We need a self-propelled floor flatness profiling robot for narrow-aisle warehouses. Survey crews check floors on which trucks always run in the same tracks (Fmin and VDMA surveys). Our start-up has three crews waiting, so the first units must work on site soon and be easy to repair there. Plan on 25 a year.

It has to touch the floor where the truck does. The trucks' front load-wheel tracks run from 1,000 to 1,500 mm, with wheelbases from 1,450 to 2,000 mm; take those as given. The truck's rear drive wheel runs mid-track, and we need to be within 10 mm of that. Changing trucks on site should take nothing more than one hex key. The aisles are 1.7 m wide, level, dry and indoors. It must resolve height differences of 0.05 mm, survey at 0.5 m/s, and cross 1 mm lips and open joints 20 mm wide. We want four hours on a charge, and a stop button that halts it within half a metre. Please leave a mounting point and a data connection beside each front track, for side sensors that we may add later.

One person has to lift it, so keep it under 25 kg. It travels in an estate car, in pieces no longer than 1.5 m. A small machining and sheet-metal shop will make it. They have no moulds or press dies, and one fitter puts each machine together.

---

**What the floor and the trucks demand**

The machine is a measuring instrument first and a vehicle second. I budget 19 kg. For the wheel loads I allow a little more: 85 N on the right measuring wheel, 64 N on the left and 30 N on a nose support. The hardest crossing is the right wheel on a 1 mm lip. The hardest setting is the 1,500 mm track, where the adjustable side reaches out furthest.

**Design decisions**

1. **Three feet, with the rear wheels on a joint.** A rigid frame on front and rear wheels would have more than three supports, and an uneven floor would lift one of them. So the cross beam stands on two discs and a castor, and a trailing arm is jointed to it. The hitch lets the arm pitch, roll ±4° and yaw ±60°, though only about 25° towards the box at the narrowest track.

2. **Both discs are driven.** One steered drive wheel in the nose would be simpler. It would carry only 30 N, so at a friction of 0.5 it pushes with 15 N. Two discs meeting a 1 mm lip together need (85 + 64) × 12.2/74 = 25 N. Driven discs climb by their own torque and need a friction of only 0.17. The robot steers by their speed difference.

3. **Two beams, one under the other, set the track.** A single beam long enough for 1,500 mm would stick out about 500 mm past the disc at the narrowest track. Instead, a 708 mm beam slides under an 824 mm one. Both are 40 × 40 slotted profile, so most fittings need no threads in them. The end plate stops on the base frame at 1,000 mm and on the brass gib at 1,500 mm. Without scales, each change of truck would take a tape measure as well as the key. So the sliding beam has two, with a line for every 10 mm of track. The track is read on its rear face, at the carriage's left end. The hitch is read on its underside, at the left end of the hitch's foot, where the lines are 5 mm apart because mid-track moves half as far.

4. **The clamp wedges the beam to one seat.** Play here would tilt the measuring base. Two star knobs draw the lower beam up a 45° ramp against the gib. I estimate 23 N m at the widest track, which takes a pull of 1,470 N. Two M6 studs at 2.5 N m give about 2 × 2.5/(0.2 × 0.006) = 4,200 N.

5. **Discs of hardened steel on their own bearings.** Each disc is 150 × 6 mm in 420 stainless, ground on rim and bore, because a soft tyre would change height under load. Hung straight on a gearhead, it would follow the gearhead's play. So each runs on a shaft in two 6001 bearings with centres 28 mm apart. The disc's middle is 45 mm outside the outer bearing's centre, which therefore carries 85 × (45 + 28)/28 = 222 N. The drive gear adds about 2.1 N m/(17 mm × cos 20°) × 40/28 = 188 N at peak torque. Together that is at most 410 N, against a static rating of about 2,360 N.

6. **Motor beside the shaft.** Equal 34-tooth, module 1 gears put the motor 34 mm ahead of the disc axis. That just leaves room for a 32 mm gear motor.

   | Per disc | N m |
   |---|---|
   | 1 mm lip: 85 N × 12.2 mm | 1.04 |
   | 20 mm joint: 85 N × 10 mm | 0.85 |
   | Rated: 45 mN m × 50 × 0.72 | 1.6 |
   | Peak | 2.1 |

   Both motors at peak react with 4.2 N m. The nose weighs with about 5.3 N m, so it stays down.

7. **Two tilt sensors.** One sits under the base frame and reads across the track. The other sits on the arm. Height difference is spacing times the sine of the tilt. At 0.001° that is 0.026 mm over 1,500 mm and 0.038 mm over 2,205 mm.

8. **An arm with two slides.** A 20 mm front rod and a 16 mm rear rod slide in sleeved tubes, by 440 and 468 mm. Fully out, each still bears over more than 80 mm between its clamp's mouth and an acetal guide. A dowel in a keyway keeps each rod from turning, so sensor and rear axle stay parallel. Twin wheels 135 mm apart hold the arm upright.

9. **A hitch that lets go by hand.** The arm's clevis is pinned to a rod end with a folding spring bolt. Lifted by the handles, the machine lets its arm swing down. With the bolt drawn and the sensor plug unscrewed, the arm comes off.

10. **An L-shaped box at the right end.** It holds the battery low down, and the boards and laser detector on top of an 8 mm base frame. The castor runs in the forward leg, ahead of a splash wall folded up from the floor. The hood's cut-outs for beam, chain and hub open to the rear, so once the front plate, the hood's screws and its two plugs are undone, it slides forwards with the discs in place.

11. **Leads that follow the track.** The left motor's lead and one sensor lead run through a drag chain with a 20 mm bend radius, four times the thicker lead's diameter. They continue in the sliding beam's front slot under a cover strip.

12. **Stopping without power.** Cutting the drive drops a relay that puts a resistor across each motor. I estimate 92 N of braking per m/s, so 19 × 0.85/92 = 0.18 m from full speed. Each disc gives half of the braking, so the left one, which carries less, needs a friction of 46 × 0.85/64 = 0.61 at first; with less it slips and the robot rolls further, so the test must include smooth floors.

**How the shop makes it**

- Beams: sawn from 6063 profile; the fixed one is bored for the stop button, and the sliding one is bevelled, slotted, tapped and engraved with its scales. The model shows their lines, not their figures.
- Hub block, left bracket, carriage, clamps and bogie block: milled from 6061. Hub bearing seats and motor pilots are bored from one side, which holds the gear centres.
- Hub shafts, hitch post, rear rod and axle: turned from 303 stainless. The hub shafts' gears are hobbed on them, and seats and spigot are ground between centres.
- Base frame, rear panel and front plate: cut from 6061 plate, then milled where position matters.
- Hood, floor and trays: laser-cut and folded. The hood's inner wall is welded in and can stray, so the base frame stands 1.5 mm clear of it.
- Bought: gear motors, bearings, castor, rod end, clevis, tilt sensors, laser detector, battery, chain, switches and handles. All can be changed with hand tools.

**Order of assembly**

1. Build the right hub and drive in its block; dowel and screw it under the base frame.
2. Bolt the frame to the fixed beam; add tilt sensor and boards.
3. Fit gib and carriage.
4. Build the left hub, drive and hitch on the sliding beam; slide it in; fit clamp bar, cheek, end plate and knobs.
5. Fit rear panel, floor, castor, chain and discs.
6. Slide the hood on, push in its two plugs through the service opening, and close the cover.
7. Add front plate and battery tray.
8. Build the arm, pin it on and plug in its sensor.

**Check against the brief**

One change asked for below is still to be drawn: the single rear wheel, with its plain eye at the hitch. The model that follows doesn't have it, and that holds up its release.

- Tracks 1,000 to 1,500 mm: met, stop to stop.
- Wheelbases 1,450 to 2,000 mm: met, 1,297 to 2,205 mm.
- Mid-track within 10 mm: missed. The middle of the twin wheels can be set there, but they touch the floor 67.5 mm to either side of it. At 1,500 mm the hitch reaches its stop 5 mm short of the middle. The bogie must get a single wheel in its middle, and the hitch a plain eye instead of the rod end, so that the cross beam keeps the arm upright. Whether play in that eye upsets the arm's tilt reading, or lets the wheel stray more than the 5 mm left at 1,500 mm, has to be tested. The wheel also needs a fork. With the wheel's radius and the rod's thread, its front stands at least 45 + 17 = 62 mm ahead of the axle, where the block ends at 33 mm. At 73 mm it leaves the wheel 11 mm of room and adds 73 − 33 = 40 mm to every wheelbase. The arm then covers 1,337 to 2,245 mm and closes to 1,352 + 40 = 1,392 mm, so its rods and slides can stay. Only the figures on the rear rod's scale rise by 40 mm.
- One hex key: met. Knobs clamp the track, and a 4 mm key is enough for hitch and arm. The sliding beam's scales set track and hitch, and the rear rod's sets the wheelbase, so no tape measure is needed. At 1,500 mm the hitch simply goes to its stop. The front rod needs none: at its inner stop the rear rod covers 1,297 to 1,297 + 468 = 1,765 mm, and at its outer stop 2,205 − 468 = 1,737 to 2,205 mm.
- 1.7 m aisle: met, 1,510 mm over the disc screws at the widest track.
- 0.05 mm resolution: met if the sensors resolve 0.001°, to be tested. Survey accuracy to Fmin and VDMA: to be tested on gauge blocks.
- Lips and joints: met on torque; grip to be tested.
- 0.5 m/s: met, 0.85 m/s at 108 rpm.
- Four hours: met, 25.2 V × 5 Ah/15 W = 8.4 h; the average draw is to be tested.
- Stop within 0.5 m: 0.18 m estimated, to be tested.
- Under 25 kg: 19 kg estimated, to be weighed.
- Pieces under 1.5 m: met. The arm closes to 1,352 mm and the beam unit to 1,010 mm.
- Side sensors: met, with a boss and a socket beside each disc.
- No moulds or dies: met.
- First units soon, 25 a year, one fitter: not shown. Suppliers' delivery times, the shop's means of hobbing and grinding, and the fitter's hours must be settled before release.
- Repair on site: hand tools are enough for the bought parts; the time it takes has to be tried on the first unit.

These weak spots stay open. At the widest track only 85 mm of the sliding beam stays in the carriage, so the clamp needs testing there; if the beam shifts, it must be made longer and the base frame cut back to suit. The hitch must be moved before the track is narrowed fully, or it meets the box. There is no holding brake, so the robot can creep on a ramp. The level aisles call for none; on a ramp it must be carried, never driven or left standing, and its manual has to say so. Whether the crews can work that way is still to be asked of the buyer; if not, the motors need holding brakes. The battery tray's screw heads clear the floor by only 13 mm.

design.py (build123d, millimetres) builds the pieces and their assembly, and ends with product, the parts list, where each made piece names the folder of its shop programs. Its other words: bodies: what moves as one, the first standing still; joins: how the copies of a body hold; joints: a tree, each at 0 in the pose drawn; after: joints that move first; holds_by: the pair that keeps a setting, or hand, or load; flexible: thin and springy; stops: copies that meet at the end of a range; couples: gears, screws, belts and cables; rolls: how it runs on the floor; cables: drawn only; order: each copy with the way it comes from, and how far; show: about six seconds of the product at work; along: threaded on before the wire is fixed; yearly: how many are made in a year; spec: the ratings, loads, sizes and flows of such a product; turn: leaves its place by turning; drives: what moves each axis. Part 1 of 4:

FILE: design.py
"""Floor flatness profiling robot: two driven measuring discs on a telescopic cross beam, a castor under the box and a trailing arm."""
import math
from dataclasses import dataclass
from functools import cache

from build123d import *


# ---------------------------------------------------------------- Hole tables and turned outlines
FACES = {"+X": (1, 0, 0), "-X": (-1, 0, 0), "+Y": (0, 1, 0), "-Y": (0, -1, 0), "+Z": (0, 0, 1), "-Z": (0, 0, -1)}
COARSE = {3: 0.5, 4: 0.7, 5: 0.8, 6: 1, 8: 1.25, 10: 1.5}
CLEARANCE = {3: 3.4, 4: 4.5, 5: 5.5, 6: 6.6, 8: 9}  # ISO 273 medium
COUNTERBORE = {3: 6.5, 4: 8, 5: 10, 6: 11, 8: 15}
COUNTERSINK = 2.24  # head of ISO 10642, in diameters
LEAD_IN = 0.5
BREAK = 0.3  # of cut edges that a hand meets
REAMER_STOCK, REAMER_ROOM = 0.2, 1


@dataclass
class Holes:
    """Like holes that enter a piece from one side; 'at' holds the middles of their mouths."""
    kind: str  # drilled, clear, counterbored, countersunk, tapped, reamed or bored
    size: float  # the hole's diameter, or the screw's
    face: str
    at: list
    depth: float
    blind: bool = False
    sink: float = 0  # depth of the counterbore
    fine: float = 0  # pitch, where it is not the coarse one

    @property
    def pitch(self):
        return self.fine or COARSE[self.size]

    @property
    def drill(self):
        """Diameter and depth of the drilled hole."""
        if self.kind == "tapped":
            return round(self.size - self.pitch + 0.01, 1), self.depth + 3 * self.pitch * self.blind
        if self.kind == "reamed":
            return self.size - REAMER_STOCK, self.depth + REAMER_ROOM * self.blind
        return (self.size if self.kind in ("drilled", "bored") else CLEARANCE[self.size]), self.depth

    @property
    def wall(self):
        """Radius and height along the wall, from the mouth down."""
        r, (core, bottom) = self.size / 2, self.drill
        core /= 2
        if self.kind == "counterbored":
            wide = COUNTERBORE[self.size] / 2
            mouth = [(wide, 0), (wide, -self.sink), (core, -self.sink)]
        elif self.kind == "countersunk":
            mouth = [(r * COUNTERSINK, 0), (core, core - r * COUNTERSINK)]
        elif self.kind in ("reamed", "bored"):
            lead = LEAD_IN if self.size > 8 else 0.3
            mouth = [(r + lead, 0), (r, -lead)]
        else:
            mouth = [(r if self.kind == "tapped" else core, 0)]
        if self.kind not in ("tapped", "reamed"):
            return mouth + [(core, -bottom)]
        return mouth + [(r, -self.depth)] + [(core, -self.depth), (core, -bottom)] * self.blind


@dataclass
class Turned:
    """A piece that is round about z. Outlines are (radius, z[, corner radius]) with z rising."""
    outside: list
    inside: list = ()
    grooves: list = ()  # (root diameter, from, to)
    threads: list = ()  # (diameter, pitch, tip, end)
    holes: list = ()


def stepped(start, *steps, edge=LEAD_IN, bore=False):
    """The outline of a row of steps (diameter, length[, chamfer]) with its outer corners chamfered."""
    way, points, z = -1 if bore else 1, [], start
    sizes = [-math.inf, *(way * step[0] for step in steps), -math.inf]
    for k, (d, length, *own) in enumerate(steps):
        r, c = d / 2, own[0] if own else edge
        points += [(r - way * c, z), (r, z + c)] if c and sizes[k] < way * d - 2 * c else [(r, z)]
        z += length
        points += [(r, z - c), (r - way * c, z)] if c and sizes[k + 2] < way * d - 2 * c else [(r, z)]
    return points


def oblong(x0, x1, y0, y1, radius=0):
    return [(x0, y0, radius), (x1, y0, radius), (x1, y1, radius), (x0, y1, radius)]


def on_circle(diameter, count, first=0):
    turns = [math.radians(first + 360 * k / count) for k in range(count)]
    return [(diameter / 2 * math.cos(a), diameter / 2 * math.sin(a)) for a in turns]


def quartered(corners):
    """The corners, and their copies a quarter, a half and three quarters of a turn on."""
    return [(x * c - y * s, x * s + y * c, *r) for c, s in ((1, 0), (0, 1), (-1, 0), (0, -1)) for x, y, *r in corners]


PAIR = (-1, 1)

# ---------------------------------------------------------------- Stance: x to the right, y forward, z up
TRACK, WHEELBASE = 1300, 1765
TRACK_LEAST, TRACK_MOST = 1000, 1500
DISC_D, DISC_T = 150, 6
AXLE_Z = DISC_D / 2
HUB_D, HUB_OUT = 28, 22  # the hub between its block and the disc
HUB_X = TRACK / 2 - DISC_T / 2 - HUB_OUT
ARM_X, ARM_Z = -20, 45

# Bearings: bore, outside, width
BEARING_6001, BEARING_608 = (12, 28, 8), (8, 22, 7)
CIRCLIP_28, CIRCLIP_22 = (29.4, 1.3), (23, 1.1)  # grooves for DIN 472: diameter, width
SEAT_LIP = 3  # from a bore's mouth to its first bearing
LOCK_NUT_H, NUT_ROOM, SEAT_SHOULDER = 4, 30, 2  # KM1, and the room for its socket spanner

# ---------------------------------------------------------------- Beams: 40 x 40 profile, slot 8
BEAM, BEAM_GAP = 40, 4
HALF = BEAM / 2
SLOT, SLOT_LIP, SLOT_DEPTH, SLOT_WIDE, SLOT_FLOOR = 8.2, 4.5, 12.3, 20, 9.4
BEAM_CORE = 6.8
DUCT, DUCT_WALL = 5.5, 3  # the ducts in the corners
DUCT_AT = HALF - DUCT_WALL - DUCT / 2
SLOT_SIDE = [(HALF, SLOT / 2, 0.5), (HALF - SLOT_LIP, SLOT / 2, 0.4), (HALF - SLOT_LIP, SLOT_WIDE / 2, 0.5), (HALF - 7, SLOT_WIDE / 2, 0.5), (HALF - SLOT_DEPTH, SLOT_FLOOR / 2, 0.5)]
BEAM_OUTLINE = quartered([(x, -y, r) for x, y, r in SLOT_SIDE] + SLOT_SIDE[::-1] + [(HALF, HALF, 3)])
BEAM_DUCTS = [oblong(u - DUCT / 2, u + DUCT / 2, v - DUCT / 2, v + DUCT / 2, 1) for u, v in quartered([(DUCT_AT, DUCT_AT)])]
KEY_W, KEY_H = 8, 2  # tongues that sit in a slot
SLIDER_BEVEL = 3  # along the sliding beam's lower rear edge, which rides on the carriage's ramp
T_NUT_L, END_CAP_T, PLUG_GRIP = 20, 4, 0.2
SLIDER_Z = 120
BEAM_Z = SLIDER_Z + BEAM + BEAM_GAP
FIXED_BEAM_X, FIXED_BEAM_L = -194, 824
SLIDER_X, SLIDER_L = END_CAP_T - HUB_X, 708
END_PLATE_T = 8
SLIDER_END = SLIDER_X + SLIDER_L + END_PLATE_T
SLIDER_END_HOLE = Holes("tapped", 8, "+X", [(SLIDER_L, 0, 0)], 20)
END_PLATE_HALF, END_PLATE_BEVEL = HALF - 0.5, SLIDER_BEVEL + 0.5
END_PLATE_OUTLINE = [(END_PLATE_BEVEL - END_PLATE_HALF, -END_PLATE_HALF), *oblong(-END_PLATE_HALF, END_PLATE_HALF, -END_PLATE_HALF, END_PLATE_HALF, 3)[1:],
                     (-END_PLATE_HALF, 8.5, 1), (-9, 8.5, 3.5), (-9, -8.5, 3.5), (-END_PLATE_HALF, -8.5, 1), (-END_PLATE_HALF, END_PLATE_BEVEL - END_PLATE_HALF)]  # the clamp bar passes the notch
END_PLATE_HOLE = Holes("counterbored", 8, "+Z", [(0, 0, END_PLATE_T)], END_PLATE_T, sink=4.5)
END_PLATE_PIN_HOLE = Holes("drilled", 5, "+Z", [(-DUCT_AT, DUCT_AT, END_PLATE_T)], END_PLATE_T)

# ---------------------------------------------------------------- Carriage: origin on top of the fixed beam
# The knobs draw the sliding beam up a ramp of 45 degrees, which wedges it against the gib under the fixed beam: 1470 N hold its 23 N m without friction or play.
CARRIAGE_X, CARRIAGE_L, CARRIAGE_WALL, CARRIAGE_DROP = -138, 120, 8, 87
CHEEK_T, CHEEK_DROP, CHEEK_FIT = 12, 80, 0.4  # the front cheek guides the slack beam
CARRIAGE_REAR, CARRIAGE_FRONT = -HALF - CARRIAGE_WALL, HALF + CHEEK_T
CARRIAGE_RELIEF, CARRIAGE_EDGE, KNOB_X = 0.5, 2, 46
CARRIAGE_LOW = SLIDER_Z - BEAM_Z - HALF  # the sliding beam's middle
CARRIAGE_STEP = -BEAM - BEAM_GAP / 2  # below this, wall and cheek stand clear of the sliding beam
RAMP_RUN = 4.5
RAMP_Y, RAMP_Z = -HALF - CARRIAGE_RELIEF, CARRIAGE_LOW - HALF + SLIDER_BEVEL + CARRIAGE_RELIEF  # where the ramp leaves the wall
CARRIAGE_SEAT = [(CARRIAGE_FRONT, 0), (-HALF, 0), (-HALF, CARRIAGE_STEP), (RAMP_Y, CARRIAGE_STEP), (RAMP_Y, RAMP_Z), (RAMP_Y + RAMP_RUN, RAMP_Z - RAMP_RUN),
                 (RAMP_Y + RAMP_RUN, -CARRIAGE_DROP), (CARRIAGE_FRONT, -CARRIAGE_DROP)]
CARRIAGE_REAR_HOLES = Holes("counterbored", 6, "-Y", [(s * KNOB_X, CARRIAGE_REAR, -HALF) for s in PAIR], CARRIAGE_WALL, sink=3.5)
CARRIAGE_TOP_HOLE = Holes("counterbored", 6, "+Z", [(-40, 0, CARRIAGE_WALL)], CARRIAGE_WALL, sink=3.5)
CARRIAGE_KNOB_HOLES = Holes("clear", 6, "-Y", [(s * KNOB_X, CARRIAGE_REAR, CARRIAGE_LOW) for s in PAIR], CARRIAGE_WALL)
CARRIAGE_HOLES = [CARRIAGE_REAR_HOLES, CARRIAGE_TOP_HOLE, CARRIAGE_KNOB_HOLES]
GIB_L, GIB_W, GIB_T, TONGUE_W, TONGUE_H = 112, 34, BEAM_GAP, 7.4, 4
TONGUE_L = 2 * (SLIDER_END - END_PLATE_T - (TRACK_MOST - TRACK) - CARRIAGE_X)  # its end stops the end plate at the widest track
GIB_OUTLINE = oblong(-GIB_L / 2, GIB_L / 2, -GIB_W / 2, GIB_W / 2, 3)
GIB_TONGUE = oblong(-TONGUE_L / 2, TONGUE_L / 2, -TONGUE_W / 2, TONGUE_W / 2, 2)
GIB_HOLES = Holes("countersunk", 4, "+Z", [(s * KNOB_X, 0, GIB_T) for s in PAIR], GIB_T)
CHEEK_OUTLINE = oblong(-GIB_L / 2, GIB_L / 2, -CHEEK_DROP, 0, 3)
CHEEK_HOLES = Holes("clear", 6, "+Y", [(s * KNOB_X, CARRIAGE_FRONT, -HALF) for s in PAIR], CHEEK_T)
CLAMP_BAR_W, CLAMP_BAR_T, CLAMP_BAR_NOSE = 14, 5, 4
CLAMP_BAR_HOLES = Holes("tapped", 6, "+Z", [(s * KNOB_X, 0, CLAMP_BAR_NOSE) for s in PAIR], CLAMP_BAR_NOSE + CLAMP_BAR_T)
HANDLE_L, HANDLE_H, HANDLE_W, HANDLE_PITCH, HANDLE_SEAT = 130, 34, 20, 112, 6
TOP_HANDLE_X = -12

# ---------------------------------------------------------------- Measuring hubs and their drives: z points outward from the block's face, x forward
# Each disc has its own gear motor, which turns it through two equal spur gears in a closed case
MODULE, GEAR_TEETH, GEAR_W, BACKLASH = 1, 34, 8, 0.1
GEAR_D, MOTOR_AHEAD = MODULE * (GEAR_TEETH + 2), MODULE * GEAR_TEETH
GEAR_IN, GEAR_ROOM_DEPTH, MOTOR_WALL = 4, 13, 6
MOTOR_D, MOTOR_L, MOTOR_PILOT, MOTOR_SCREWS, MOTOR_IN = 32, 90, 16, on_circle(26, 4, 45), GEAR_ROOM_DEPTH + MOTOR_WALL
MOTOR_SHAFT_D, MOTOR_COLLAR, MOTOR_SHAFT_L, MOTOR_KEY, MOTOR_KEYWAY = 8, 2.5, 14.5, 2, 5  # key DIN 6885 2 x 2; its way is measured from the axis
MOTOR_PORT_UP, MOTOR_PORT_IN, MOTOR_PLUG_OUT, MOTOR_PORT_FIT = 6, 7, 8, 0.1  # the keyed socket in the encoder's cap, Micro-Fit 3.0 with 2 x 3 contacts
MOTOR_PLUG = [(-3.5, -3.5), (5, -3.5), (5, 3.5), (-5, 3.5), (-5, -2)]
LATCH_W, LATCH_UP, LATCH_T, LATCH_BARB = 3, 4.3, 0.8, 0.5
MOTOR_GEAR_L = MOTOR_IN - MOTOR_COLLAR - GEAR_IN
MOTOR_GEAR = Turned(stepped(0, (14, MOTOR_GEAR_L - GEAR_W), (GEAR_D, GEAR_W)), stepped(0, (MOTOR_SHAFT_D, MOTOR_GEAR_L), edge=0.3, bore=True))
CASE_FRONT, CASE_HALF, COVER_T, COVER_SCREWS = 56, 25, 1.5, [(y, s * 19.5) for y in (-15, 49) for s in PAIR]
COVER_OUTLINE = oblong(0.3 - HALF, CASE_FRONT, -CASE_HALF, CASE_HALF, 6)
COVER_HOLES = [Holes("drilled", HUB_D + 1, "+Z", [(0, 0, COVER_T)], COVER_T), Holes("clear", 3, "+Z", [(x, y, COVER_T) for x, y in COVER_SCREWS], COVER_T)]
HUB_SPACER_L, HUB_THROUGH, HUB_SHOULDER = 20, 25, GEAR_ROOM_DEPTH + SEAT_LIP
HUB_SEAT_DEPTH = HUB_SHOULDER + 2 * BEARING_6001[2] + HUB_SPACER_L
HUB_THREAD_END = HUB_SEAT_DEPTH + LOCK_NUT_H + 2
SPIGOT_D, SPIGOT_L, DISC_PCD = 10, 5, 19  # the spigot centres the disc: H6/h6, ground true to the bearing seats
SPIGOT_CENTRE_D = 2  # centre hole of 60 degrees for grinding
HUB_DISC_HOLES = Holes("tapped", 4, "+Z", [(x, y, HUB_OUT) for x, y in on_circle(DISC_PCD, 3, 90)], 11.5, blind=True)
HUB_SHAFT = Turned(
    stepped(-HUB_THREAD_END, (BEARING_6001[0], HUB_THREAD_END - HUB_SHOULDER, 0.8), (16, HUB_SHOULDER - GEAR_IN - GEAR_W), (GEAR_D, GEAR_W), (HUB_D, GEAR_IN + HUB_OUT), (SPIGOT_D, SPIGOT_L)),
    grooves=[(10.4, -HUB_SEAT_DEPTH - 0.5, -HUB_SEAT_DEPTH + 1.5)], threads=[(12, 1, -HUB_THREAD_END, -HUB_SEAT_DEPTH - 0.5)], holes=[HUB_DISC_HOLES])
INNER_SPACER = Turned(stepped(0, (16, HUB_SPACER_L), edge=0.3), stepped(0, (12.2, HUB_SPACER_L), edge=0.3, bore=True))
OUTER_SPACER = Turned(stepped(0, (27.8, HUB_SPACER_L), edge=0.3), stepped(0, (24, HUB_SPACER_L), edge=0.3, bore=True))
DISC_HOLES = Holes("clear", 4, "+Z", [(x, y, DISC_T) for x, y, _ in HUB_DISC_HOLES.at], DISC_T)
DISC = Turned(stepped(0, (DISC_D, DISC_T), edge=1), stepped(0, (SPIGOT_D, DISC_T), bore=True), holes=[DISC_HOLES])
BOSS_D, BOSS_H, BOSS_IN, SOCKET_IN = 28, 14, 18, 85  # the boss and the socket, measured in from the block's face
BOSS_HOLE = Holes("counterbored", 5, "+Z", [(0, 0, BOSS_H)], BOSS_H, sink=5.5)
BOSS = Turned(stepped(0, (BOSS_D, BOSS_H), edge=1), holes=[BOSS_HOLE])
SOCKET_THREAD, SOCKET_PITCH, KEY_MARK_UP = 16, 1.5, 17  # M12 five-pin panel socket


def case_holes(outer, inner, length):
    """The bores for a hub, its gears and its motor in a block that reaches inward from its outer face at x = 0"""
    def at(depth, *spots):
        return [(depth * FACES[inner][0], y, z) for y, z in spots]
    hub, motor = (0, 0), (MOTOR_AHEAD, 0)
    return {"gears": Holes("bored", GEAR_D + 1, outer, at(0, hub, motor), GEAR_ROOM_DEPTH, blind=True),
            "seat": Holes("bored", BEARING_6001[1], outer, at(GEAR_ROOM_DEPTH, hub), HUB_SEAT_DEPTH - GEAR_ROOM_DEPTH, blind=True),
            "shoulder": Holes("drilled", HUB_THROUGH, inner, at(HUB_SEAT_DEPTH + SEAT_SHOULDER, hub), SEAT_SHOULDER),
            "pilot": Holes("reamed", MOTOR_PILOT, outer, at(GEAR_ROOM_DEPTH, motor), MOTOR_WALL),
            "motor screws": Holes("counterbored", 3, outer, at(GEAR_ROOM_DEPTH, *[(MOTOR_AHEAD + y, z) for y, z in MOTOR_SCREWS]), MOTOR_WALL, sink=3.2),
            "cover screws": Holes("tapped", 3, outer, at(0, *COVER_SCREWS), 7.5, blind=True),
            "nut": Holes("drilled", NUT_ROOM, inner, at(length, hub), length - HUB_SEAT_DEPTH - SEAT_SHOULDER, blind=True),
            "motor": Holes("drilled", MOTOR_D + 1, inner, at(length, motor), length - MOTOR_IN, blind=True)}


# Left bracket: origin on the disc axis, in its outer face; its rear face lies in line with the box's panel
BRACKET_L, BRACKET_REAR, BRACKET_CORNER = 105, -28, 10
BRACKET_SIDE = [(0, -CASE_HALF), (BRACKET_L, -CASE_HALF, 14), (BRACKET_L, CASE_HALF), (0, CASE_HALF)]
BRACKET_FACE = [(0, -CASE_HALF, BRACKET_CORNER), *BRACKET_SIDE[1:]]  # ahead of this face the corner is square, for the gear case
BRACKET_KEY = oblong(10, BRACKET_L, -KEY_W / 2, KEY_W / 2)
BRACKET_WELL, BRACKET_WELL_DEPTH = oblong(73, 100, 7, 17, 4.5), 22  # the cable drops from the beam to the socket
BRACKET_CASE = case_holes("-X", "+X", BRACKET_L)
BRACKET_SCREW_HOLES = Holes("counterbored", 6, "-Z", [(x, 0, -CASE_HALF) for x in (65, 91)], 2 * CASE_HALF + KEY_H, sink=2 * CASE_HALF - 6)  # both clear of the shaft's end
BRACKET_BOSS_HOLE = Holes("tapped", 5, "-Y", [(BOSS_IN, BRACKET_REAR, 0)], 8.5, blind=True)
BRACKET_SOCKET_HOLE = Holes("tapped", SOCKET_THREAD, "-Y", [(SOCKET_IN, BRACKET_REAR, 0)], 17, fine=SOCKET_PITCH)
BRACKET_KEY_MARK = Holes("drilled", 3, "-Y", [(SOCKET_IN, BRACKET_REAR, KEY_MARK_UP)], 1, blind=True)
BRACKET_HOLES = [BRACKET_SCREW_HOLES, BRACKET_BOSS_HOLE, BRACKET_SOCKET_HOLE, BRACKET_KEY_MARK]

# ---------------------------------------------------------------- Box: its datum is the left end of the floor's top face, under the disc axis
BOX_X, BOX_Z, BOX_L, BOX_H = 170, 37, 468, 175
SKIN, PLATE, HOOD_FIT = 3, 8, 0.5
WALL_ROOM = 1.5  # beside the hood's welded inner wall, which strays further than its folds
BOX_REAR, BOX_FRONT, LEG_FRONT = -HALF - PLATE, 57, 265
LEG_X = BOX_L - 133
BOX_PLAN = [(0, BOX_REAR), (BOX_L, BOX_REAR), (BOX_L, LEG_FRONT), (LEG_X, LEG_FRONT), (LEG_X, BOX_FRONT, SKIN), (0, BOX_FRONT)]
BEAM_UP, AXLE_UP = BEAM_Z - BOX_Z, AXLE_Z - BOX_Z
LEG_MID, CASTOR_Y = 572, 201  # the castor swivels in the middle of the box's leg
LEG_MID_IN = LEG_MID - BOX_X
FRAME_Z = BEAM_Z - HALF  # top of the base frame
PANEL_X0, PANEL_X1, PANEL_H = SKIN + HOOD_FIT, BOX_L - SKIN - HOOD_FIT, BOX_H - SKIN - HOOD_FIT
PANEL_OUTLINE = [(PANEL_X0, 0), (PANEL_X1, 0), (PANEL_X1, PANEL_H, SKIN), (PANEL_X0, PANEL_H, SKIN)]
PANEL_RELIEF_DEPTH, PANEL_RELIEF_ROOM = 2, 3  # the sliding beam runs clear of the panel
PANEL_RELIEF = oblong(-10, SLIDER_END + TRACK - TRACK_LEAST - BOX_X + 10, SLIDER_Z - HALF - PANEL_RELIEF_ROOM - BOX_Z, SLIDER_Z + HALF + PANEL_RELIEF_ROOM - BOX_Z, 7)
RAIL, RAIL_X0, RAIL_X1 = 10, 10, BOX_L - 8
RAIL_UP = BOX_H - SKIN - RAIL / 2
RAIL_SCREWS = [60 + 55 * k for k in range(6)] + [402, 452]
PANEL_HANDLE_X, STOP_X, EDGE_X, EDGE_UP = 142, 367, 450, 76
PANEL_BEAM_HOLES = Holes("counterbored", 5, "-Y", [(x, BOX_REAR, BEAM_UP) for x in (50, 231, 322, 414)], PLATE, sink=5.3)
PANEL_HANDLE_HOLES = Holes("clear", 6, "-Y", [(PANEL_HANDLE_X + s * HANDLE_PITCH / 2, BOX_REAR, BEAM_UP) for s in PAIR], PLATE)
PANEL_RAIL_HOLES = Holes("countersunk", 3, "-Y", [(x, BOX_REAR, RAIL_UP) for x in RAIL_SCREWS], PLATE)
PANEL_EDGE_HOLES = Holes("countersunk", 3, "-Y", [(EDGE_X, BOX_REAR, z) for z in (BEAM_UP, EDGE_UP)], PLATE)
PANEL_STOP_HOLE = Holes("tapped", 16, "-Y", [(STOP_X, BOX_REAR, BEAM_UP)], PLATE, fine=1)
PANEL_SOCKET_HOLES = Holes("tapped", SOCKET_THREAD, "-Y", [(HUB_X - SOCKET_IN - BOX_X, BOX_REAR, AXLE_UP), (44, BOX_REAR, 22)], PLATE, fine=SOCKET_PITCH)
PANEL_KEY_MARKS = Holes("drilled", 3, "-Y", [(x, y, z + KEY_MARK_UP) for x, y, z in PANEL_SOCKET_HOLES.at], 1, blind=True)
PANEL_USB_HOLE = Holes("tapped", 20, "-Y", [(98, BOX_REAR, 21)], PLATE, fine=1.5)
PANEL_BOSS_HOLE = Holes("tapped", 5, "-Y", [(HUB_X - BOSS_IN - BOX_X, BOX_REAR, AXLE_UP)], PLATE)
PANEL_PEG_HOLE = Holes("tapped", 5, "-Y", [(133, BOX_REAR, 139)], PLATE)
PANEL_BOND_HOLE = Holes("countersunk", 4, "-Y", [(21, BOX_REAR, 25)], PLATE)
PANEL_FLOOR_HOLES = Holes("tapped", 3, "-Z", [(x, BOX_REAR + PLATE / 2, 0) for x in (14, 125, 236, 347, 452)], 8, blind=True)
PANEL_HOLES = [PANEL_BEAM_HOLES, PANEL_HANDLE_HOLES, PANEL_RAIL_HOLES, PANEL_EDGE_HOLES, PANEL_STOP_HOLE, PANEL_SOCKET_HOLES, PANEL_KEY_MARKS, PANEL_USB_HOLE, PANEL_BOSS_HOLE, PANEL_PEG_HOLE, PANEL_BOND_HOLE, PANEL_FLOOR_HOLES]
BEAM_STOP_HOLE = Holes("bored", 18, "-Y", [(BOX_X + STOP_X - FIXED_BEAM_X, -HALF, 0)], BEAM)  # the stop button's body
RAIL_HOLES = Holes("tapped", 3, "-Y", [(x - RAIL_X0, -RAIL / 2, 0) for x in RAIL_SCREWS], RAIL)
PEG_D, PEG_H = 20, 10  # parks the USB cap
CAP_PEG = Turned(stepped(-7, (5, 7, 0.6), (PEG_D, PEG_H, 1)), grooves=[(3.8, -1.5, 0)], threads=[(5, COARSE[5], -7, -1.5)])

# Base frame: origin on its top face, over the disc axis and in line with the castor
FRAME_LEFT = SLIDER_END + TRACK - TRACK_LEAST - LEG_MID  # stops the sliding beam at the narrowest track
FRAME_RIGHT, FRAME_INNER, FRAME_STEP = BOX_L - SKIN - LEG_MID_IN, LEG_X + SKIN + WALL_ROOM - LEG_MID_IN, 51
FRAME_OUTLINE = [(FRAME_LEFT, -HALF), (FRAME_RIGHT, -HALF), (FRAME_RIGHT, LEG_FRONT), (FRAME_INNER, LEG_FRONT), (FRAME_INNER, FRAME_STEP, 7), (FRAME_LEFT, FRAME_STEP, 4)]
FRAME_CABLE_SLOT = oblong(-59, -31, 24, 50, 5)
BLOCK_L, BLOCK_UP = 60, FRAME_Z - PLATE - AXLE_Z
BLOCK_SCREWS, BLOCK_DOWELS = [(s * 18 - BLOCK_L / 2, t * 11) for s in PAIR for t in PAIR], [(s * 22 - BLOCK_L / 2, 0) for s in PAIR]
SENSOR_SCREWS, SENSOR_X = [(s * 29.5, t * 11) for s in PAIR for t in PAIR], -108
BOARD_L, BOARD_W, BOARD_T, BOARD_R, BOARD_Y, BOARD_HOLE_D, BOARD_FOOT_H, SPACER_H = 104, 58, 1.6, 2, 125, 3.2, 8, 15  # the boards stand on the frame, lengthwise in the leg
BOARD_SCREWS = [(s * 48, t * 25) for s in PAIR for t in PAIR]
DETECTOR_Y, DETECTOR_SCREW_X = 248, 30
SPLASH_Y, SPLASH_END, SPLASH_SCREWS = 136, 158, [(s * 45, 149) for s in PAIR]  # the floor rises to the frame behind the castor
CASTOR_STEM, CASTOR_STEM_HOLE = 10, 10.5
FRAME_BEAM_HOLES = Holes("clear", 6, "-Z", [(x, 0, -PLATE) for x in (-162, -52, -22)], PLATE)
FRAME_KEY_HOLES = Holes("drilled", 8, "+Z", [(x, 0, 0) for x in (SENSOR_X, -37)], PLATE)
FRAME_BLOCK_HOLES = Holes("countersunk", 6, "+Z", [(HUB_X - LEG_MID + x, y, 0) for x, y in BLOCK_SCREWS], PLATE)
DOWEL_D, DOWEL_SLOT_L, DOWEL_SLOT_W = 4, 6, 4.02  # the outer dowel places the hub block; the inner one only aims it, in a slot along the line of the two
DOWEL_SLOT_X, DOWEL_HOLE_X = (HUB_X - LEG_MID + x for x, _ in BLOCK_DOWELS)
FRAME_DOWEL_HOLE = Holes("reamed", DOWEL_D, "+Z", [(DOWEL_HOLE_X, 0, 0)], PLATE)
FRAME_DOWEL_SLOT = oblong(DOWEL_SLOT_X - DOWEL_SLOT_L / 2, DOWEL_SLOT_X + DOWEL_SLOT_L / 2, -DOWEL_SLOT_W / 2, DOWEL_SLOT_W / 2, DOWEL_D / 2)
FRAME_CASTOR_HOLE = Holes("drilled", CASTOR_STEM_HOLE, "+Z", [(0, CASTOR_Y, 0)], PLATE)
FRAME_SPLASH_HOLES = Holes("tapped", 4, "-Z", [(x, y, -PLATE) for x, y in SPLASH_SCREWS], PLATE)
FRAME_SENSOR_HOLES = Holes("tapped", 4, "-Z", [(SENSOR_X + x, y, -PLATE) for x, y in SENSOR_SCREWS], PLATE)
FRAME_BOARD_HOLES = Holes("tapped", 3, "+Z", [(y, BOARD_Y - x, 0) for x, y in BOARD_SCREWS], PLATE)
FRAME_DETECTOR_HOLES = Holes("clear", 4, "-Z", [(s * DETECTOR_SCREW_X, DETECTOR_Y, -PLATE) for s in PAIR], PLATE)
FRAME_FRONT_HOLES = Holes("tapped", 4, "+Y", [(x, LEG_FRONT, -PLATE / 2) for x in (-48, 0, 48)], 10, blind=True)
FRAME_HOOD_HOLES = Holes("tapped", 4, "+X", [(FRAME_RIGHT, y, -PLATE / 2) for y in (52, 232)], 9, blind=True)  # the rear screw comes out past the disc's rim
FRAME_HOLES = [FRAME_BEAM_HOLES, FRAME_KEY_HOLES, FRAME_BLOCK_HOLES, FRAME_DOWEL_HOLE, FRAME_CASTOR_HOLE, FRAME_SPLASH_HOLES, FRAME_SENSOR_HOLES, FRAME_BOARD_HOLES, FRAME_DETECTOR_HOLES, FRAME_FRONT_HOLES, FRAME_HOOD_HOLES]

# Hub block of the right disc: origin on the disc axis, in its outer face
BLOCK_SIDE = [(-HALF, -CASE_HALF, 6), (CASE_FRONT, -CASE_HALF, 6), (CASE_FRONT, CASE_HALF, 6), (HALF, CASE_HALF, 9), (HALF, BLOCK_UP), (-HALF, BLOCK_UP)]
BLOCK_CASE = case_holes("+X", "-X", BLOCK_L)
BLOCK_SCREW_HOLES = Holes("tapped", 6, "+Z", [(x, y, BLOCK_UP) for x, y in BLOCK_SCREWS], 14, blind=True)
BLOCK_DOWEL_HOLES = Holes("reamed", DOWEL_D, "+Z", [(x, y, BLOCK_UP) for x, y in BLOCK_DOWELS], 9, blind=True)
BLOCK_PANEL_HOLE = Holes("tapped", 3, "-Y", [(BOX_X + EDGE_X - HUB_X, -HALF, EDGE_UP - AXLE_UP)], 9, blind=True)
BLOCK_HOLES = [BLOCK_SCREW_HOLES, BLOCK_DOWEL_HOLES, BLOCK_PANEL_HOLE]

# Castor: origin on its mounting face. It only carries the nose of the box, so the robot stands on three points and needs no spring
CASTOR_D, CASTOR_W, CASTOR_H, CASTOR_TRAIL, CASTOR_STEM_L, CASTOR_HEAD = 75, 24, 100, 22, 60, 12
CASTOR_AXLE = (0, -CASTOR_TRAIL, CASTOR_D / 2 - CASTOR_H)
CASTOR_POST_H = FRAME_Z - PLATE - CASTOR_H
CASTOR_POST = Turned(stepped(0, (36, CASTOR_POST_H)), holes=[Holes("drilled", CASTOR_STEM_HOLE, "+Z", [(0, 0, CASTOR_POST_H)], CASTOR_POST_H)])

# Front plate and its laser screen: origin at the plate's lower left rear corner
FRONT_X, FRONT_H = 313, 173
FRONT_L = BOX_L - FRONT_X
FRONT_OUTLINE = oblong(0, FRONT_L, 0, FRONT_H, 2)
SCREEN_L, SCREEN_H, SCREEN_T, SCREEN_UP, SCREEN_LAP = 141, 54, 3, 139, 4
SCREEN_OUTLINE = oblong(-SCREEN_L / 2, SCREEN_L / 2, -SCREEN_H / 2, SCREEN_H / 2, 6)
FRONT_REBATE, FRONT_WINDOW = (oblong((FRONT_L - SCREEN_L) / 2 + k, (FRONT_L + SCREEN_L) / 2 - k, SCREEN_UP - SCREEN_H / 2 + k, SCREEN_UP + SCREEN_H / 2 - k, 6) for k in (-0.3, SCREEN_LAP))
FRONT_FRAME_HOLES = Holes("countersunk", 4, "+Y", [(LEG_MID_IN + x - FRONT_X, PLATE, FRAME_Z + z - BOX_Z) for x, _, z in FRAME_FRONT_HOLES.at], PLATE)

# Drag chain: origin on its centre line at the fixed end
CHAIN_W, CHAIN_H, CHAIN_PITCH, CHAIN_WALL, CHAIN_TAB = 16, 12, 15, 2.5, 3
TRAY_T = 1.5
CHAIN_X, CHAIN_Y, CHAIN_Z = 200, 29, BOX_Z + TRAY_T + CHAIN_H / 2
CHAIN_TRAY_X, CHAIN_TRAY_L, CHAIN_TRAY_W, CHAIN_TRAY_H = 88, 172, 22, 10
CHAIN_BEND_X, CHAIN_LOW, CHAIN_HIGH, CHAIN_R = -149, 34, 80, 20
CHAIN_END_T, CHAIN_PIN_D, CHAIN_PIN_X = 2, 3, -5  # the end bracket lies over the last link and hangs it on two pins
CHAIN_SPARE = CHAIN_PITCH + 3  # the bend moves half as far as the beam, and at the widest track so much of the upper run still lies straight
CHAIN_END_X = CHAIN_BEND_X + CHAIN_R + (TRACK_MOST - TRACK) / 2 + CHAIN_SPARE - CHAIN_PIN_X
CHAIN_LINE = [(CHAIN_X, CHAIN_Z), (CHAIN_TRAY_X - 4, CHAIN_Z), (CHAIN_BEND_X, CHAIN_LOW), (CHAIN_BEND_X, CHAIN_HIGH), (CHAIN_END_X, CHAIN_HIGH)]
CHAIN_SCREWS, CHAIN_TRAY_SCREW = (7, 17), 54  # from the fixed end; the third screw keeps the tray in line
FOOT_SCREWS = (-25, -13)  # from the chain's moving end
CHAIN_FOOT_H = SLIDER_Z - HALF - CHAIN_HIGH - CHAIN_H / 2 - CHAIN_END_T
CHAIN_FOOT_OUTLINE = oblong(-31, 0, 10 - CHAIN_Y, CHAIN_W / 2, 2)
CHAIN_FOOT_HOLES = Holes("clear", 3, "+Z", [(x, DUCT_AT - CHAIN_Y, CHAIN_FOOT_H) for x in FOOT_SCREWS], CHAIN_FOOT_H)
SLIDER_FOOT_HOLES = Holes("tapped", 3, "-Z", [(CHAIN_END_X + x - SLIDER_X, DUCT_AT, -HALF) for x in FOOT_SCREWS], DUCT_WALL + 1)

# The leads to the left bracket are laid into the sliding beam's front slot, under a cover strip. They come and go through windows from below, which their plugs pass
MOTOR_LEAD_D, SOCKET_LEAD_D = 5, 4
CABLE_SLOT_L, CABLE_SLOT_W, CABLE_SLOT_Y, CABLE_SLOT_DEPTH = 24, 7, 14.5, 16
CABLE_SLOTS_X = (85, 155, CHAIN_END_X + 8 - SLIDER_X)  # to the socket, to the motor, and from the chain
SLIDER_CABLE_SLOTS = [oblong(x - CABLE_SLOT_L / 2, x + CABLE_SLOT_L / 2, CABLE_SLOT_Y - CABLE_SLOT_W / 2, CABLE_SLOT_Y + CABLE_SLOT_W / 2, CABLE_SLOT_W / 2) for x in CABLE_SLOTS_X]
LEAD_COVER_X, LEAD_COVER_L = CABLE_SLOTS_X[1] + CABLE_SLOT_L, CABLE_SLOTS_X[2] - CABLE_SLOTS_X[1] - 2 * CABLE_SLOT_L

# Hood. The cut-outs of its side walls are (y, z) and open to the rear, so that it slides on from the front.
BEAM_NOTCH = [(BOX_REAR, BEAM_UP + HALF + 2), (HALF + 2, BEAM_UP + HALF + 2, 3), (HALF + 2, 65, 2), (42, 65, 2), (42, 33, 2), (7, 33, 2), (7, 61, 2), (BOX_REAR, 61)]
CHAIN_NOTCH = [(BOX_REAR, 17), (42, 17, 2), (42, 0), (BOX_REAR, 0)]
HUB_NOTCH = [(BOX_REAR, AXLE_UP - 16), (16, AXLE_UP - 16, 15), (16, AXLE_UP + 16, 15), (BOX_REAR, AXLE_UP + 16)]
CONTROL_Y = 31
HOOD_SWITCH_HOLE = Holes("drilled", 19.2, "+Z", [(51, CONTROL_Y, BOX_H)], SKIN)
HOOD_BUTTON_HOLES = Holes("drilled", 12.2, "+Z", [(95 + 23 * k, CONTROL_Y, BOX_H) for k in range(3)], SKIN)
HOOD_LAMP_HOLE = Holes("drilled", 12.2, "-X", [(0, 40, 77)], SKIN)
HOOD_SIDE_HOLES = Holes("clear", 4, "+X", [(BOX_L, y, FRAME_Z + z - BOX_Z) for _, y, z in FRAME_HOOD_HOLES.at], SKIN)
WALL_JACK_HOLE = Holes("drilled", 8.2, "+Y", [(280, BOX_FRONT, 148)], SKIN)
SERVICE_UP = 136  # the boards' plugs are reached through the right wall
SERVICE_OPENING = oblong(BOARD_Y - 50, BOARD_Y + 50, SERVICE_UP - 26, SERVICE_UP + 26, 5)
SERVICE_OUTLINE, SERVICE_SCREW_Y = oblong(-65, 65, -32, 32, 4), 58
SERVICE_HOLES = Holes("clear", 3, "+Z", [(s * SERVICE_SCREW_Y, 0, COVER_T) for s in PAIR], COVER_T)
HOOD_NUT_HOLES = Holes("drilled", 4.2, "-X", [(BOX_L - SKIN, BOARD_Y + s * SERVICE_SCREW_Y, SERVICE_UP) for s in PAIR], SKIN)

# Floor and battery tray. The robot works indoors; the castor runs in a well of its own, ahead of the floor's splash wall.
TRAY_X, TRAY_Y, TRAY_L, TRAY_W, TRAY_H, TRAY_FLANGE, TRAY_RELIEF = 138, 12, 236, 76, 19, 16, 1.5
TRAY_SCREWS = [(s * (TRAY_L / 2 + 8.5), y) for s, front in ((-1, 0), (1, 30)) for y in (-20, front)]  # the left ones stay behind the chain's tray
BATTERY_X, BATTERY_Y, BATTERY_L, BATTERY_W, BATTERY_H = 53, 12, 88, 44, 76  # from the tray's middle; seven 21700 cells stand nested, four and three, beside their protection board
BATTERY_VOLTS = 25.2  # seven cells
BATTERY_PORT, XT30, XT30_IN, XT30_PIN, XT30_PITCH = (BATTERY_L / 2, -18.5, 31.5), oblong(-2.6, 2.6, -5.1, 5.1, 1), 6, 2, 5
PAD_T, STRAP_W, STRAP_FLANGE, STRAP_EAR, BATTERY_FIT = 2, 30, 16, 20, 0.4
STRAP_L, STRAP_SPAN = (size + 2 * (TRAY_T + BATTERY_FIT) for size in (BATTERY_L, BATTERY_W))
STRAP_H, STRAP_SCREW_X = BATTERY_H + PAD_T + TRAY_T, STRAP_L / 2 + 9
TRAY_HOLES = Holes("clear", 4, "-Z", [(x, y, TRAY_H - TRAY_T) for x, y in TRAY_SCREWS], TRAY_T)
TRAY_STRAP_HOLES = Holes("clear", 3, "-Z", [(BATTERY_X + s * STRAP_SCREW_X, BATTERY_Y, 0) for s in PAIR], TRAY_T)
STRAP_NUT_HOLES = Holes("drilled", 4.2, "+Z", [(s * STRAP_SCREW_X, 0, TRAY_T) for s in PAIR], TRAY_T)
FLOOR_FRONT = SPLASH_Y - 2 * SKIN - 1  # ends short of the splash wall's bend
FLOOR_NOTCH_X, FLOOR_NOTCH_Y = (361, 437), -HALF - 1.5  # the notch in the rear edge ends under the panel, so the floor is closed
FLOOR_NOTCH = [(FLOOR_NOTCH_X[0], BOX_REAR), *[(x, FLOOR_NOTCH_Y, 2) for x in FLOOR_NOTCH_X], (FLOOR_NOTCH_X[1], BOX_REAR)]
FLOOR_OUTLINE = [(0, BOX_REAR), *FLOOR_NOTCH, (BOX_L, BOX_REAR), (BOX_L, FLOOR_FRONT), (LEG_X, FLOOR_FRONT), *BOX_PLAN[-2:]]
FLOOR_WINDOW = oblong(128, 246, -2, 50, 2)  # for the battery
SPLASH_X0, SPLASH_X1, SPLASH_UP = LEG_X + SKIN + WALL_ROOM, BOX_L - SKIN - HOOD_FIT, FRAME_Z - PLATE - SKIN - BOX_Z
FLOOR_SPLASH_HOLES = Holes("clear", 4, "-Z", [(LEG_MID_IN + x, y, SPLASH_UP) for x, y in SPLASH_SCREWS], SKIN)
FLOOR_FUSE_HOLE = Holes("drilled", 12.2, "-Z", [(290, 30, -SKIN)], SKIN)
FLOOR_PANEL_HOLES = Holes("countersunk", 3, "-Z", [(x, y, -SKIN) for x, y, _ in PANEL_FLOOR_HOLES.at], SKIN)
FLOOR_NUT_HOLES = Holes("drilled", 5.4, "+Z", [(TRAY_X + x, TRAY_Y + y, 0) for x, y in TRAY_SCREWS], SKIN)
FLOOR_CHAIN_HOLES = Holes("tapped", 3, "+Z", [(CHAIN_X - BOX_X + x, CHAIN_Y, 0) for x in CHAIN_SCREWS], SKIN)
FLOOR_CHAIN_TRAY_HOLE = Holes("tapped", 3, "+Z", [(CHAIN_X - BOX_X + CHAIN_TRAY_SCREW, CHAIN_Y, 0)], SKIN)
CHAIN_TRAY_HOLES = Holes("clear", 3, "+Z", [(CHAIN_X - CHAIN_TRAY_X + x, 0, TRAY_T) for x in (*CHAIN_SCREWS, CHAIN_TRAY_SCREW)], TRAY_T)

# ---------------------------------------------------------------- Hitch and arm
# The post hangs by its head in the foot and swivels there. The arm's clevis is pinned to a rod end under it: it swings down freely when the robot is
# carried by its handles, and comes off only when the pin's spring is folded up and the pin is drawn.
HITCH_FOOT_T, HITCH_FOOT_OUTLINE, HITCH_SCREWS = 12, oblong(-56, 12, -9, 9, 4), (-43, -18)
HITCH_LEFT = BRACKET_L - HUB_X - ARM_X - HITCH_FOOT_OUTLINE[0][0]  # the foot meets the left bracket
HITCH_RIGHT = SLIDER_END - END_PLATE_T - T_NUT_L / 2 - HITCH_SCREWS[1] - ARM_X  # its nut meets the end plate
HITCH_KEY = oblong(-52, -10, -KEY_W / 2, KEY_W / 2, 2)
HITCH_FOOT_HOLES = Holes("counterbored", 6, "-Z", [(x, 0, -HITCH_FOOT_T) for x in HITCH_SCREWS], HITCH_FOOT_T + KEY_H, sink=7.3)
EYE_BORE, EYE_BALL, EYE_BALL_W, EYE_D, EYE_W, EYE_H, EYE_NECK, EYE_SHANK, EYE_THREAD = 8, 13, 8, 24, 6, 36, 14, 12.5, 15  # rod end ISO 12240-4 series E, size 8
CLEVIS_W, CLEVIS_SLOT, CLEVIS_THROAT, CLEVIS_TIP, CLEVIS_L, CLEVIS_NECK, CLEVIS_NECK_L = 16, 8.2, 16, 10, 32, 14, 12  # clevis DIN 71752 G 8 x 16
HITCH_PIN_FIT, HITCH_PIN_L, PIN_SPRING_T, PIN_SPRING_W, PIN_SPRING_BARB = 0.05, 19, 0.5, 8, 0.6  # its folding spring bolt
POST_D, POST_FIT, POST_STUD_L, POST_KEY, POST_KEY_DEPTH = 12, 0.08, 12, 5, 3.5
POST_HEAD_D, POST_HEAD_H, POST_FLOAT = 15, 3, 0.5  # the beam shuts the head in
POST_TOP = SLIDER_Z - HALF - POST_FLOAT - ARM_Z - EYE_H  # above its shoulder, which the rod end is screwed against
POST_KEY_HOLE = Holes("drilled", POST_KEY, "+Z", [(0, 0, POST_TOP)], POST_KEY_DEPTH + 1.5, blind=True)
HITCH_POST = Turned(stepped(-POST_STUD_L, (8, POST_STUD_L, 0.9), (POST_D - POST_FIT, POST_TOP - POST_HEAD_H, 0.3), (POST_HEAD_D, POST_HEAD_H, 0.3)),
                    grooves=[(6.1, -2.5, 0)], threads=[(8, COARSE[8], -POST_STUD_L, -2.5)], holes=[POST_KEY_HOLE])
HITCH_HEAD_SEAT = Holes("bored", POST_HEAD_D + 0.4, "+Z", [(0, 0, 0)], POST_HEAD_H + POST_FLOAT, blind=True)
HITCH_POST_HOLE = Holes("reamed", POST_D, "+Z", [(0, 0, -HITCH_HEAD_SEAT.depth)], HITCH_FOOT_T - HITCH_HEAD_SEAT.depth)
FRONT_ROD_D, OUTER_TUBE_D, OUTER_TUBE_WALL, INNER_TUBE_D, INNER_TUBE_WALL, REAR_ROD_D = 20, 25, 1.4, 22, 1.5, 16
# Places along the arm, measured back from the hitch
NOSE_AT, FRONT_ROD_AT, FRONT_CLAMP_AT, OUTER_TUBE_END, REAR_CLAMP_AT = 39, 130, 457, 1108, 1520
FRONT_IN, FRONT_OUT, REAR_OUT, GUIDE_T = 290, 150, 290, 6
FRONT_SPARE, REAR_SPARE = 40, 55  # fully out, each rod still bears over 80, between its clamp's mouth and its guide
INNER_TUBE_AT = FRONT_CLAMP_AT + FRONT_SPARE + FRONT_OUT + GUIDE_T + FRONT_IN
TUBE_PINS = (INNER_TUBE_AT + 10, INNER_TUBE_AT + 40)
NOSE_L, STUD_L, NOSE_STUD_L = FRONT_ROD_AT - NOSE_AT, 16, 19
HITCH_NOSE = Turned([*stepped(-NOSE_STUD_L, (8, NOSE_STUD_L, 0.9), (FRONT_ROD_D, NOSE_L))[:3], (6.5, 0), (FRONT_ROD_D / 2, 20), *stepped(0, (FRONT_ROD_D, NOSE_L), (10, STUD_L, 1.1))[2:]],
                    grooves=[(6.1, -2.5, 0), (7.7, NOSE_L, NOSE_L + 3)], threads=[(8, COARSE[8], -NOSE_STUD_L, -2.5), (10, COARSE[10], NOSE_L + STUD_L, NOSE_L + 3)])
FRONT_ROD_L = FRONT_CLAMP_AT + FRONT_SPARE + FRONT_OUT - FRONT_ROD_AT
FRONT_ROD_HOLE = Holes("tapped", 10, "-Z", [(0, 0, 0)], STUD_L + 3, blind=True)
FRONT_ROD = Turned(stepped(0, (FRONT_ROD_D, FRONT_ROD_L)), holes=[FRONT_ROD_HOLE, Holes("tapped", 5, "+Z", [(0, 0, FRONT_ROD_L)], 12, blind=True)])
GUIDE_HOLE = Holes("countersunk", 5, "+Z", [(0, 0, GUIDE_T)], GUIDE_T)
FRONT_GUIDE = Turned(stepped(0, (OUTER_TUBE_D - 2 * OUTER_TUBE_WALL - 0.3, GUIDE_T), edge=0.3), holes=[GUIDE_HOLE])
REAR_GUIDE = Turned(stepped(0, (INNER_TUBE_D - 2 * INNER_TUBE_WALL - 0.3, GUIDE_T), edge=0.3), holes=[GUIDE_HOLE])
OUTER_TUBE_L, INNER_TUBE_L = OUTER_TUBE_END - FRONT_CLAMP_AT, REAR_CLAMP_AT - INNER_TUBE_AT
OUTER_TUBE_HOLES = Holes("drilled", 4, "+X", [(OUTER_TUBE_D / 2, 0, s - FRONT_CLAMP_AT) for s in TUBE_PINS], OUTER_TUBE_D)
INNER_TUBE_HOLES = Holes("drilled", 4, "+X", [(INNER_TUBE_D / 2, 0, s - INNER_TUBE_AT) for s in TUBE_PINS], INNER_TUBE_D)

DOG_D, DOG_L, DOG_SCREW_L, DOG_AT = 2.5, 1, 6, 15  # the dog of an M4 set screw, ISO 4028, clocks each tube in its clamp
OUTER_TUBE_KEY = Holes("drilled", DOG_D + 0.1, "-Y", [(0, -OUTER_TUBE_D / 2, DOG_AT)], 2 * OUTER_TUBE_WALL)
INNER_TUBE_KEY = Holes("drilled", DOG_D + 0.1, "-Y", [(0, -INNER_TUBE_D / 2, INNER_TUBE_L - DOG_AT)], 2 * INNER_TUBE_WALL)
ROD_KEY_D, ROD_KEY_L, ROD_KEY_PROUD, KEYWAY_W, KEYWAY_DEPTH = 4, 10, 2.2, 4.1, 2.5  # a dowel in each clamp runs in a keyway under its rod, and keeps the sensor upright
CLAMP_W, CLAMP_HALF, CLAMP_SLIT, CLAMP_SCREW_X, CLAMP_MOUTH = 55, 23, 1, 21, 1.5
SENSOR_L, SENSOR_W, SENSOR_H, SENSOR_FOOT_L, SENSOR_FOOT_T, SENSOR_PORT_UP = 50, 32, 46, 68, 4, 30


@dataclass
class Clamp:
    """A split block. Its origin is the step between its two bores; the rod leaves toward +y and the tube toward -y."""
    rod: float
    tube: float
    rod_length: float
    tube_length: float
    screws: tuple
    key: float

    @property
    def outline(self):
        return oblong(-CLAMP_W / 2, CLAMP_W / 2, -self.tube_length, self.rod_length, 1.5)

    @property
    def cap_holes(self):
        return Holes("counterbored", 5, "+Z", [(s * CLAMP_SCREW_X, y, CLAMP_HALF) for s in PAIR for y in self.screws], CLAMP_HALF - CLAMP_SLIT / 2, sink=5.3)

    @property
    def base_holes(self):
        return Holes("tapped", 5, "+Z", [(x, y, -CLAMP_SLIT / 2) for x, y, _ in self.cap_holes.at], 14, blind=True)

    @property
    def dog_hole(self):
        return Holes("tapped", 4, "-Z", [(0, -DOG_AT, -CLAMP_HALF)], CLAMP_HALF - self.tube / 2 + 0.5, blind=True)

    @property
    def key_hole(self):
        return Holes("reamed", ROD_KEY_D, "+Z", [(0, self.key, -CLAMP_SLIT / 2)], (self.rod - CLAMP_SLIT) / 2 + ROD_KEY_L - ROD_KEY_PROUD, blind=True)


def keyway(key_at, slide_in, slide_out):
    """A rod's keyway, round the place of its key; the end that the key meets as the rod is drawn out is the stop."""
    half, (start, end) = KEYWAY_W / 2, sorted((key_at + slide_in + math.copysign(1, slide_in), key_at + slide_out))
    return oblong(-half, half, start - ROD_KEY_D / 2, end + ROD_KEY_D / 2, ROD_KEY_D / 2)


FRONT_CLAMP = Clamp(FRONT_ROD_D, OUTER_TUBE_D, 40, 32, (-16, 24), 20)
REAR_CLAMP = Clamp(REAR_ROD_D, INNER_TUBE_D, 27, 27, (-15, 15), 13)
FRONT_KEYWAY = keyway(FRONT_CLAMP_AT - FRONT_CLAMP.key - FRONT_ROD_AT, -FRONT_IN, FRONT_OUT)
SENSOR_ON_CLAMP = (FRONT_CLAMP.rod_length - FRONT_CLAMP.tube_length) / 2
CLAMP_SENSOR_HOLES = Holes("tapped", 4, "+Z", [(y, SENSOR_ON_CLAMP + x, CLAMP_HALF) for x, y in SENSOR_SCREWS], 9, blind=True)
CLAMP_INDEX_MARK = Holes("drilled", 3, "+Y", [(0, REAR_CLAMP.rod_length, 16)], 1, blind=True)  # the rod's scale is read here

# Bogie: origin in the middle of the rear axle
BOGIE_W, BOGIE_H, BOGIE_REAR, BOGIE_FRONT, LEVEL_Y = 90, 30, -21, 33, 17
BOGIE_OUTLINE = oblong(-BOGIE_W / 2, BOGIE_W / 2, BOGIE_REAR, BOGIE_FRONT, 2)
AXLE_D, LEVEL_D, LEVEL_H, ROD_NUT_H, ROD_THREAD_IN = 12, 21, 7.5, 8.4, 17
BOGIE_AXLE_HOLE = Holes("reamed", AXLE_D, "+X", [(BOGIE_W / 2, 0, 0)], BOGIE_W)
BOGIE_ROD_HOLE = Holes("tapped", 10, "+Y", [(0, BOGIE_FRONT, 0)], ROD_THREAD_IN + 2.5, blind=True)
BOGIE_SET_HOLE = Holes("tapped", 4, "+Z", [(0, 0, BOGIE_H / 2)], BOGIE_H / 2 - 5)
BOGIE_LEVEL_RIM = Holes("bored", 27, "+Z", [(0, LEVEL_Y, BOGIE_H / 2)], 3, blind=True)
BOGIE_LEVEL_SEAT = Holes("bored", LEVEL_D + 0.2, "+Z", [(0, LEVEL_Y, BOGIE_H / 2 - 3)], 5, blind=True)
BOGIE_HOLES = [BOGIE_AXLE_HOLE, BOGIE_ROD_HOLE, BOGIE_SET_HOLE, BOGIE_LEVEL_RIM, BOGIE_LEVEL_SEAT]
REAR_ROD_AT, REAR_STUD_L = REAR_CLAMP_AT - REAR_SPARE - REAR_OUT, 33
REAR_ROD_L = WHEELBASE - BOGIE_FRONT + ROD_THREAD_IN - REAR_ROD_AT
REAR_IN = WHEELBASE - BOGIE_FRONT - ROD_NUT_H - REAR_CLAMP_AT - REAR_CLAMP.rod_length + CLAMP_MOUTH
REAR_ROD = Turned(stepped(0, (REAR_ROD_D, REAR_ROD_L - REAR_STUD_L), (10, REAR_STUD_L, 1.1)), grooves=[(7.7, REAR_ROD_L - REAR_STUD_L, REAR_ROD_L - REAR_STUD_L + 3)],
                  threads=[(10, COARSE[10], REAR_ROD_L, REAR_ROD_L - REAR_STUD_L + 3)], holes=[Holes("tapped", 5, "-Z", [(0, 0, 0)], 12, blind=True)])
REAR_KEYWAY = keyway(REAR_CLAMP_AT + REAR_CLAMP.key - REAR_ROD_AT, REAR_IN, -REAR_OUT)
TICK_FIRST, TICK_PITCH, TICK_COUNT, TICK_DEPTH = REAR_SPARE + 32, 10, 45, 0.4  # the wheelbase scale
# The sliding beam's scales have a line for every 10 of the track. The track is read at the carriage's left end, the hitch at the left end of its foot
SCALE_TRACKS = range(TRACK_LEAST, TRACK_MOST + 1, TICK_PITCH)
TRACK_TICKS = [CARRIAGE_X - CARRIAGE_L / 2 - SLIDER_X + track - TRACK for track in SCALE_TRACKS]
HITCH_TICKS = [HITCH_FOOT_OUTLINE[0][0] - SLIDER_X + (track - TRACK) / 2 for track in SCALE_TRACKS]
SCALE_TICK, SCALE_TICK_L = [(0, TICK_DEPTH - HALF), (1 + TICK_DEPTH, -HALF - 1), (-1 - TICK_DEPTH, -HALF - 1)], 10
REAR_TRACK, REAR_WHEEL_W, REAR_HUB_W, REAR_HUB_D, REAR_SHOULDER = 135, 15, 19, 32, 1.5
REAR_BEARING_X = (REAR_TRACK - REAR_HUB_W) / 2 + REAR_SHOULDER
REAR_CLIP = REAR_SHOULDER + 2 * BEARING_608[2]
REAR_RIM = (REAR_HUB_W - REAR_WHEEL_W) / 2
REAR_WHEEL = Turned([(REAR_HUB_D / 2, 0), (REAR_HUB_D / 2 + REAR_RIM, REAR_RIM), (ARM_Z, REAR_RIM, 5), (ARM_Z, REAR_HUB_W - REAR_RIM, 5), (REAR_HUB_D / 2 + REAR_RIM, REAR_HUB_W - REAR_RIM), (REAR_HUB_D / 2, REAR_HUB_W)],
                    stepped(0, (19, REAR_SHOULDER, 0), (BEARING_608[1], REAR_HUB_W - REAR_SHOULDER), bore=True), grooves=[(CIRCLIP_22[0], REAR_CLIP, REAR_CLIP + CIRCLIP_22[1])])
AXLE_STUB, SHAFT_D, FLAT_DEPTH, FLAT_L = 2 * BEARING_608[2] - 0.3, 7.99, 0.5, 8
AXLE_HALF = REAR_BEARING_X + AXLE_STUB
REAR_AXLE = Turned(stepped(-AXLE_HALF, (SHAFT_D, AXLE_STUB), (AXLE_D - 0.03, 2 * REAR_BEARING_X), (SHAFT_D, AXLE_STUB), edge=0.3),
                   holes=[Holes("tapped", 5, face, [(0, 0, s * AXLE_HALF)], 10.5, blind=True) for face, s in (("-Z", -1), ("+Z", 1))])


# ================================================================ Features
def on(face, at=(0, 0, 0)):
    """The place at a point, with z along a face's normal."""
    return Plane(at, x_dir=(0, 1, 0) if face[1] == "X" else (1, 0, 0), z_dir=FACES[face]).location


def outline(corners, plane=Plane.XY):
    """A sketch through corners (x, y[, radius])."""
    points = [c[:2] for c in corners]
    if sum(a[0] * b[1] - a[1] * b[0] for a, b in zip(points, points[1:] + points[:1])) < 0:
        points.reverse()
    with BuildSketch(plane) as sketch:
        Polygon(*points, align=None)
        for x, y, *radius in corners:
            if radius and radius[0]:
                fillet(sketch.vertices().sort_by_distance((x, y, 0))[0], radius[0])
    return sketch.sketch


def rod(diameter, z0, z1, mode=Mode.ADD):
    """A cylinder along z of the present locations."""
    with Locations((0, 0, (z0 + z1) / 2)):
        Cylinder(diameter / 2, z1 - z0, mode=mode)


def block(x0, x1, y0, y1, z0, z1, mode=Mode.ADD):
    with Locations(((x0 + x1) / 2, (y0 + y1) / 2, (z0 + z1) / 2)):
        Box(x1 - x0, y1 - y0, z1 - z0, mode=mode)


def hexagon(across_flats, z0, z1, mode=Mode.ADD):
    extrude(outline(on_circle(across_flats / math.cos(math.pi / 6), 6), Plane.XY.offset(z0)), z1 - z0, mode=mode)


def spin(corners, mode=Mode.ADD):
    """Revolves corners (radius, z[, corner radius]) about z."""
    return revolve(outline(corners, Plane.XZ), Axis.Z, mode=mode)


def drill(*tables):
    for holes in tables:
        cutter = spin([(0, 0), *holes.wall, (0, holes.wall[-1][1])], Mode.PRIVATE)
        with Locations(*[on(holes.face, at) for at in holes.at]):
            add(cutter, mode=Mode.SUBTRACT)
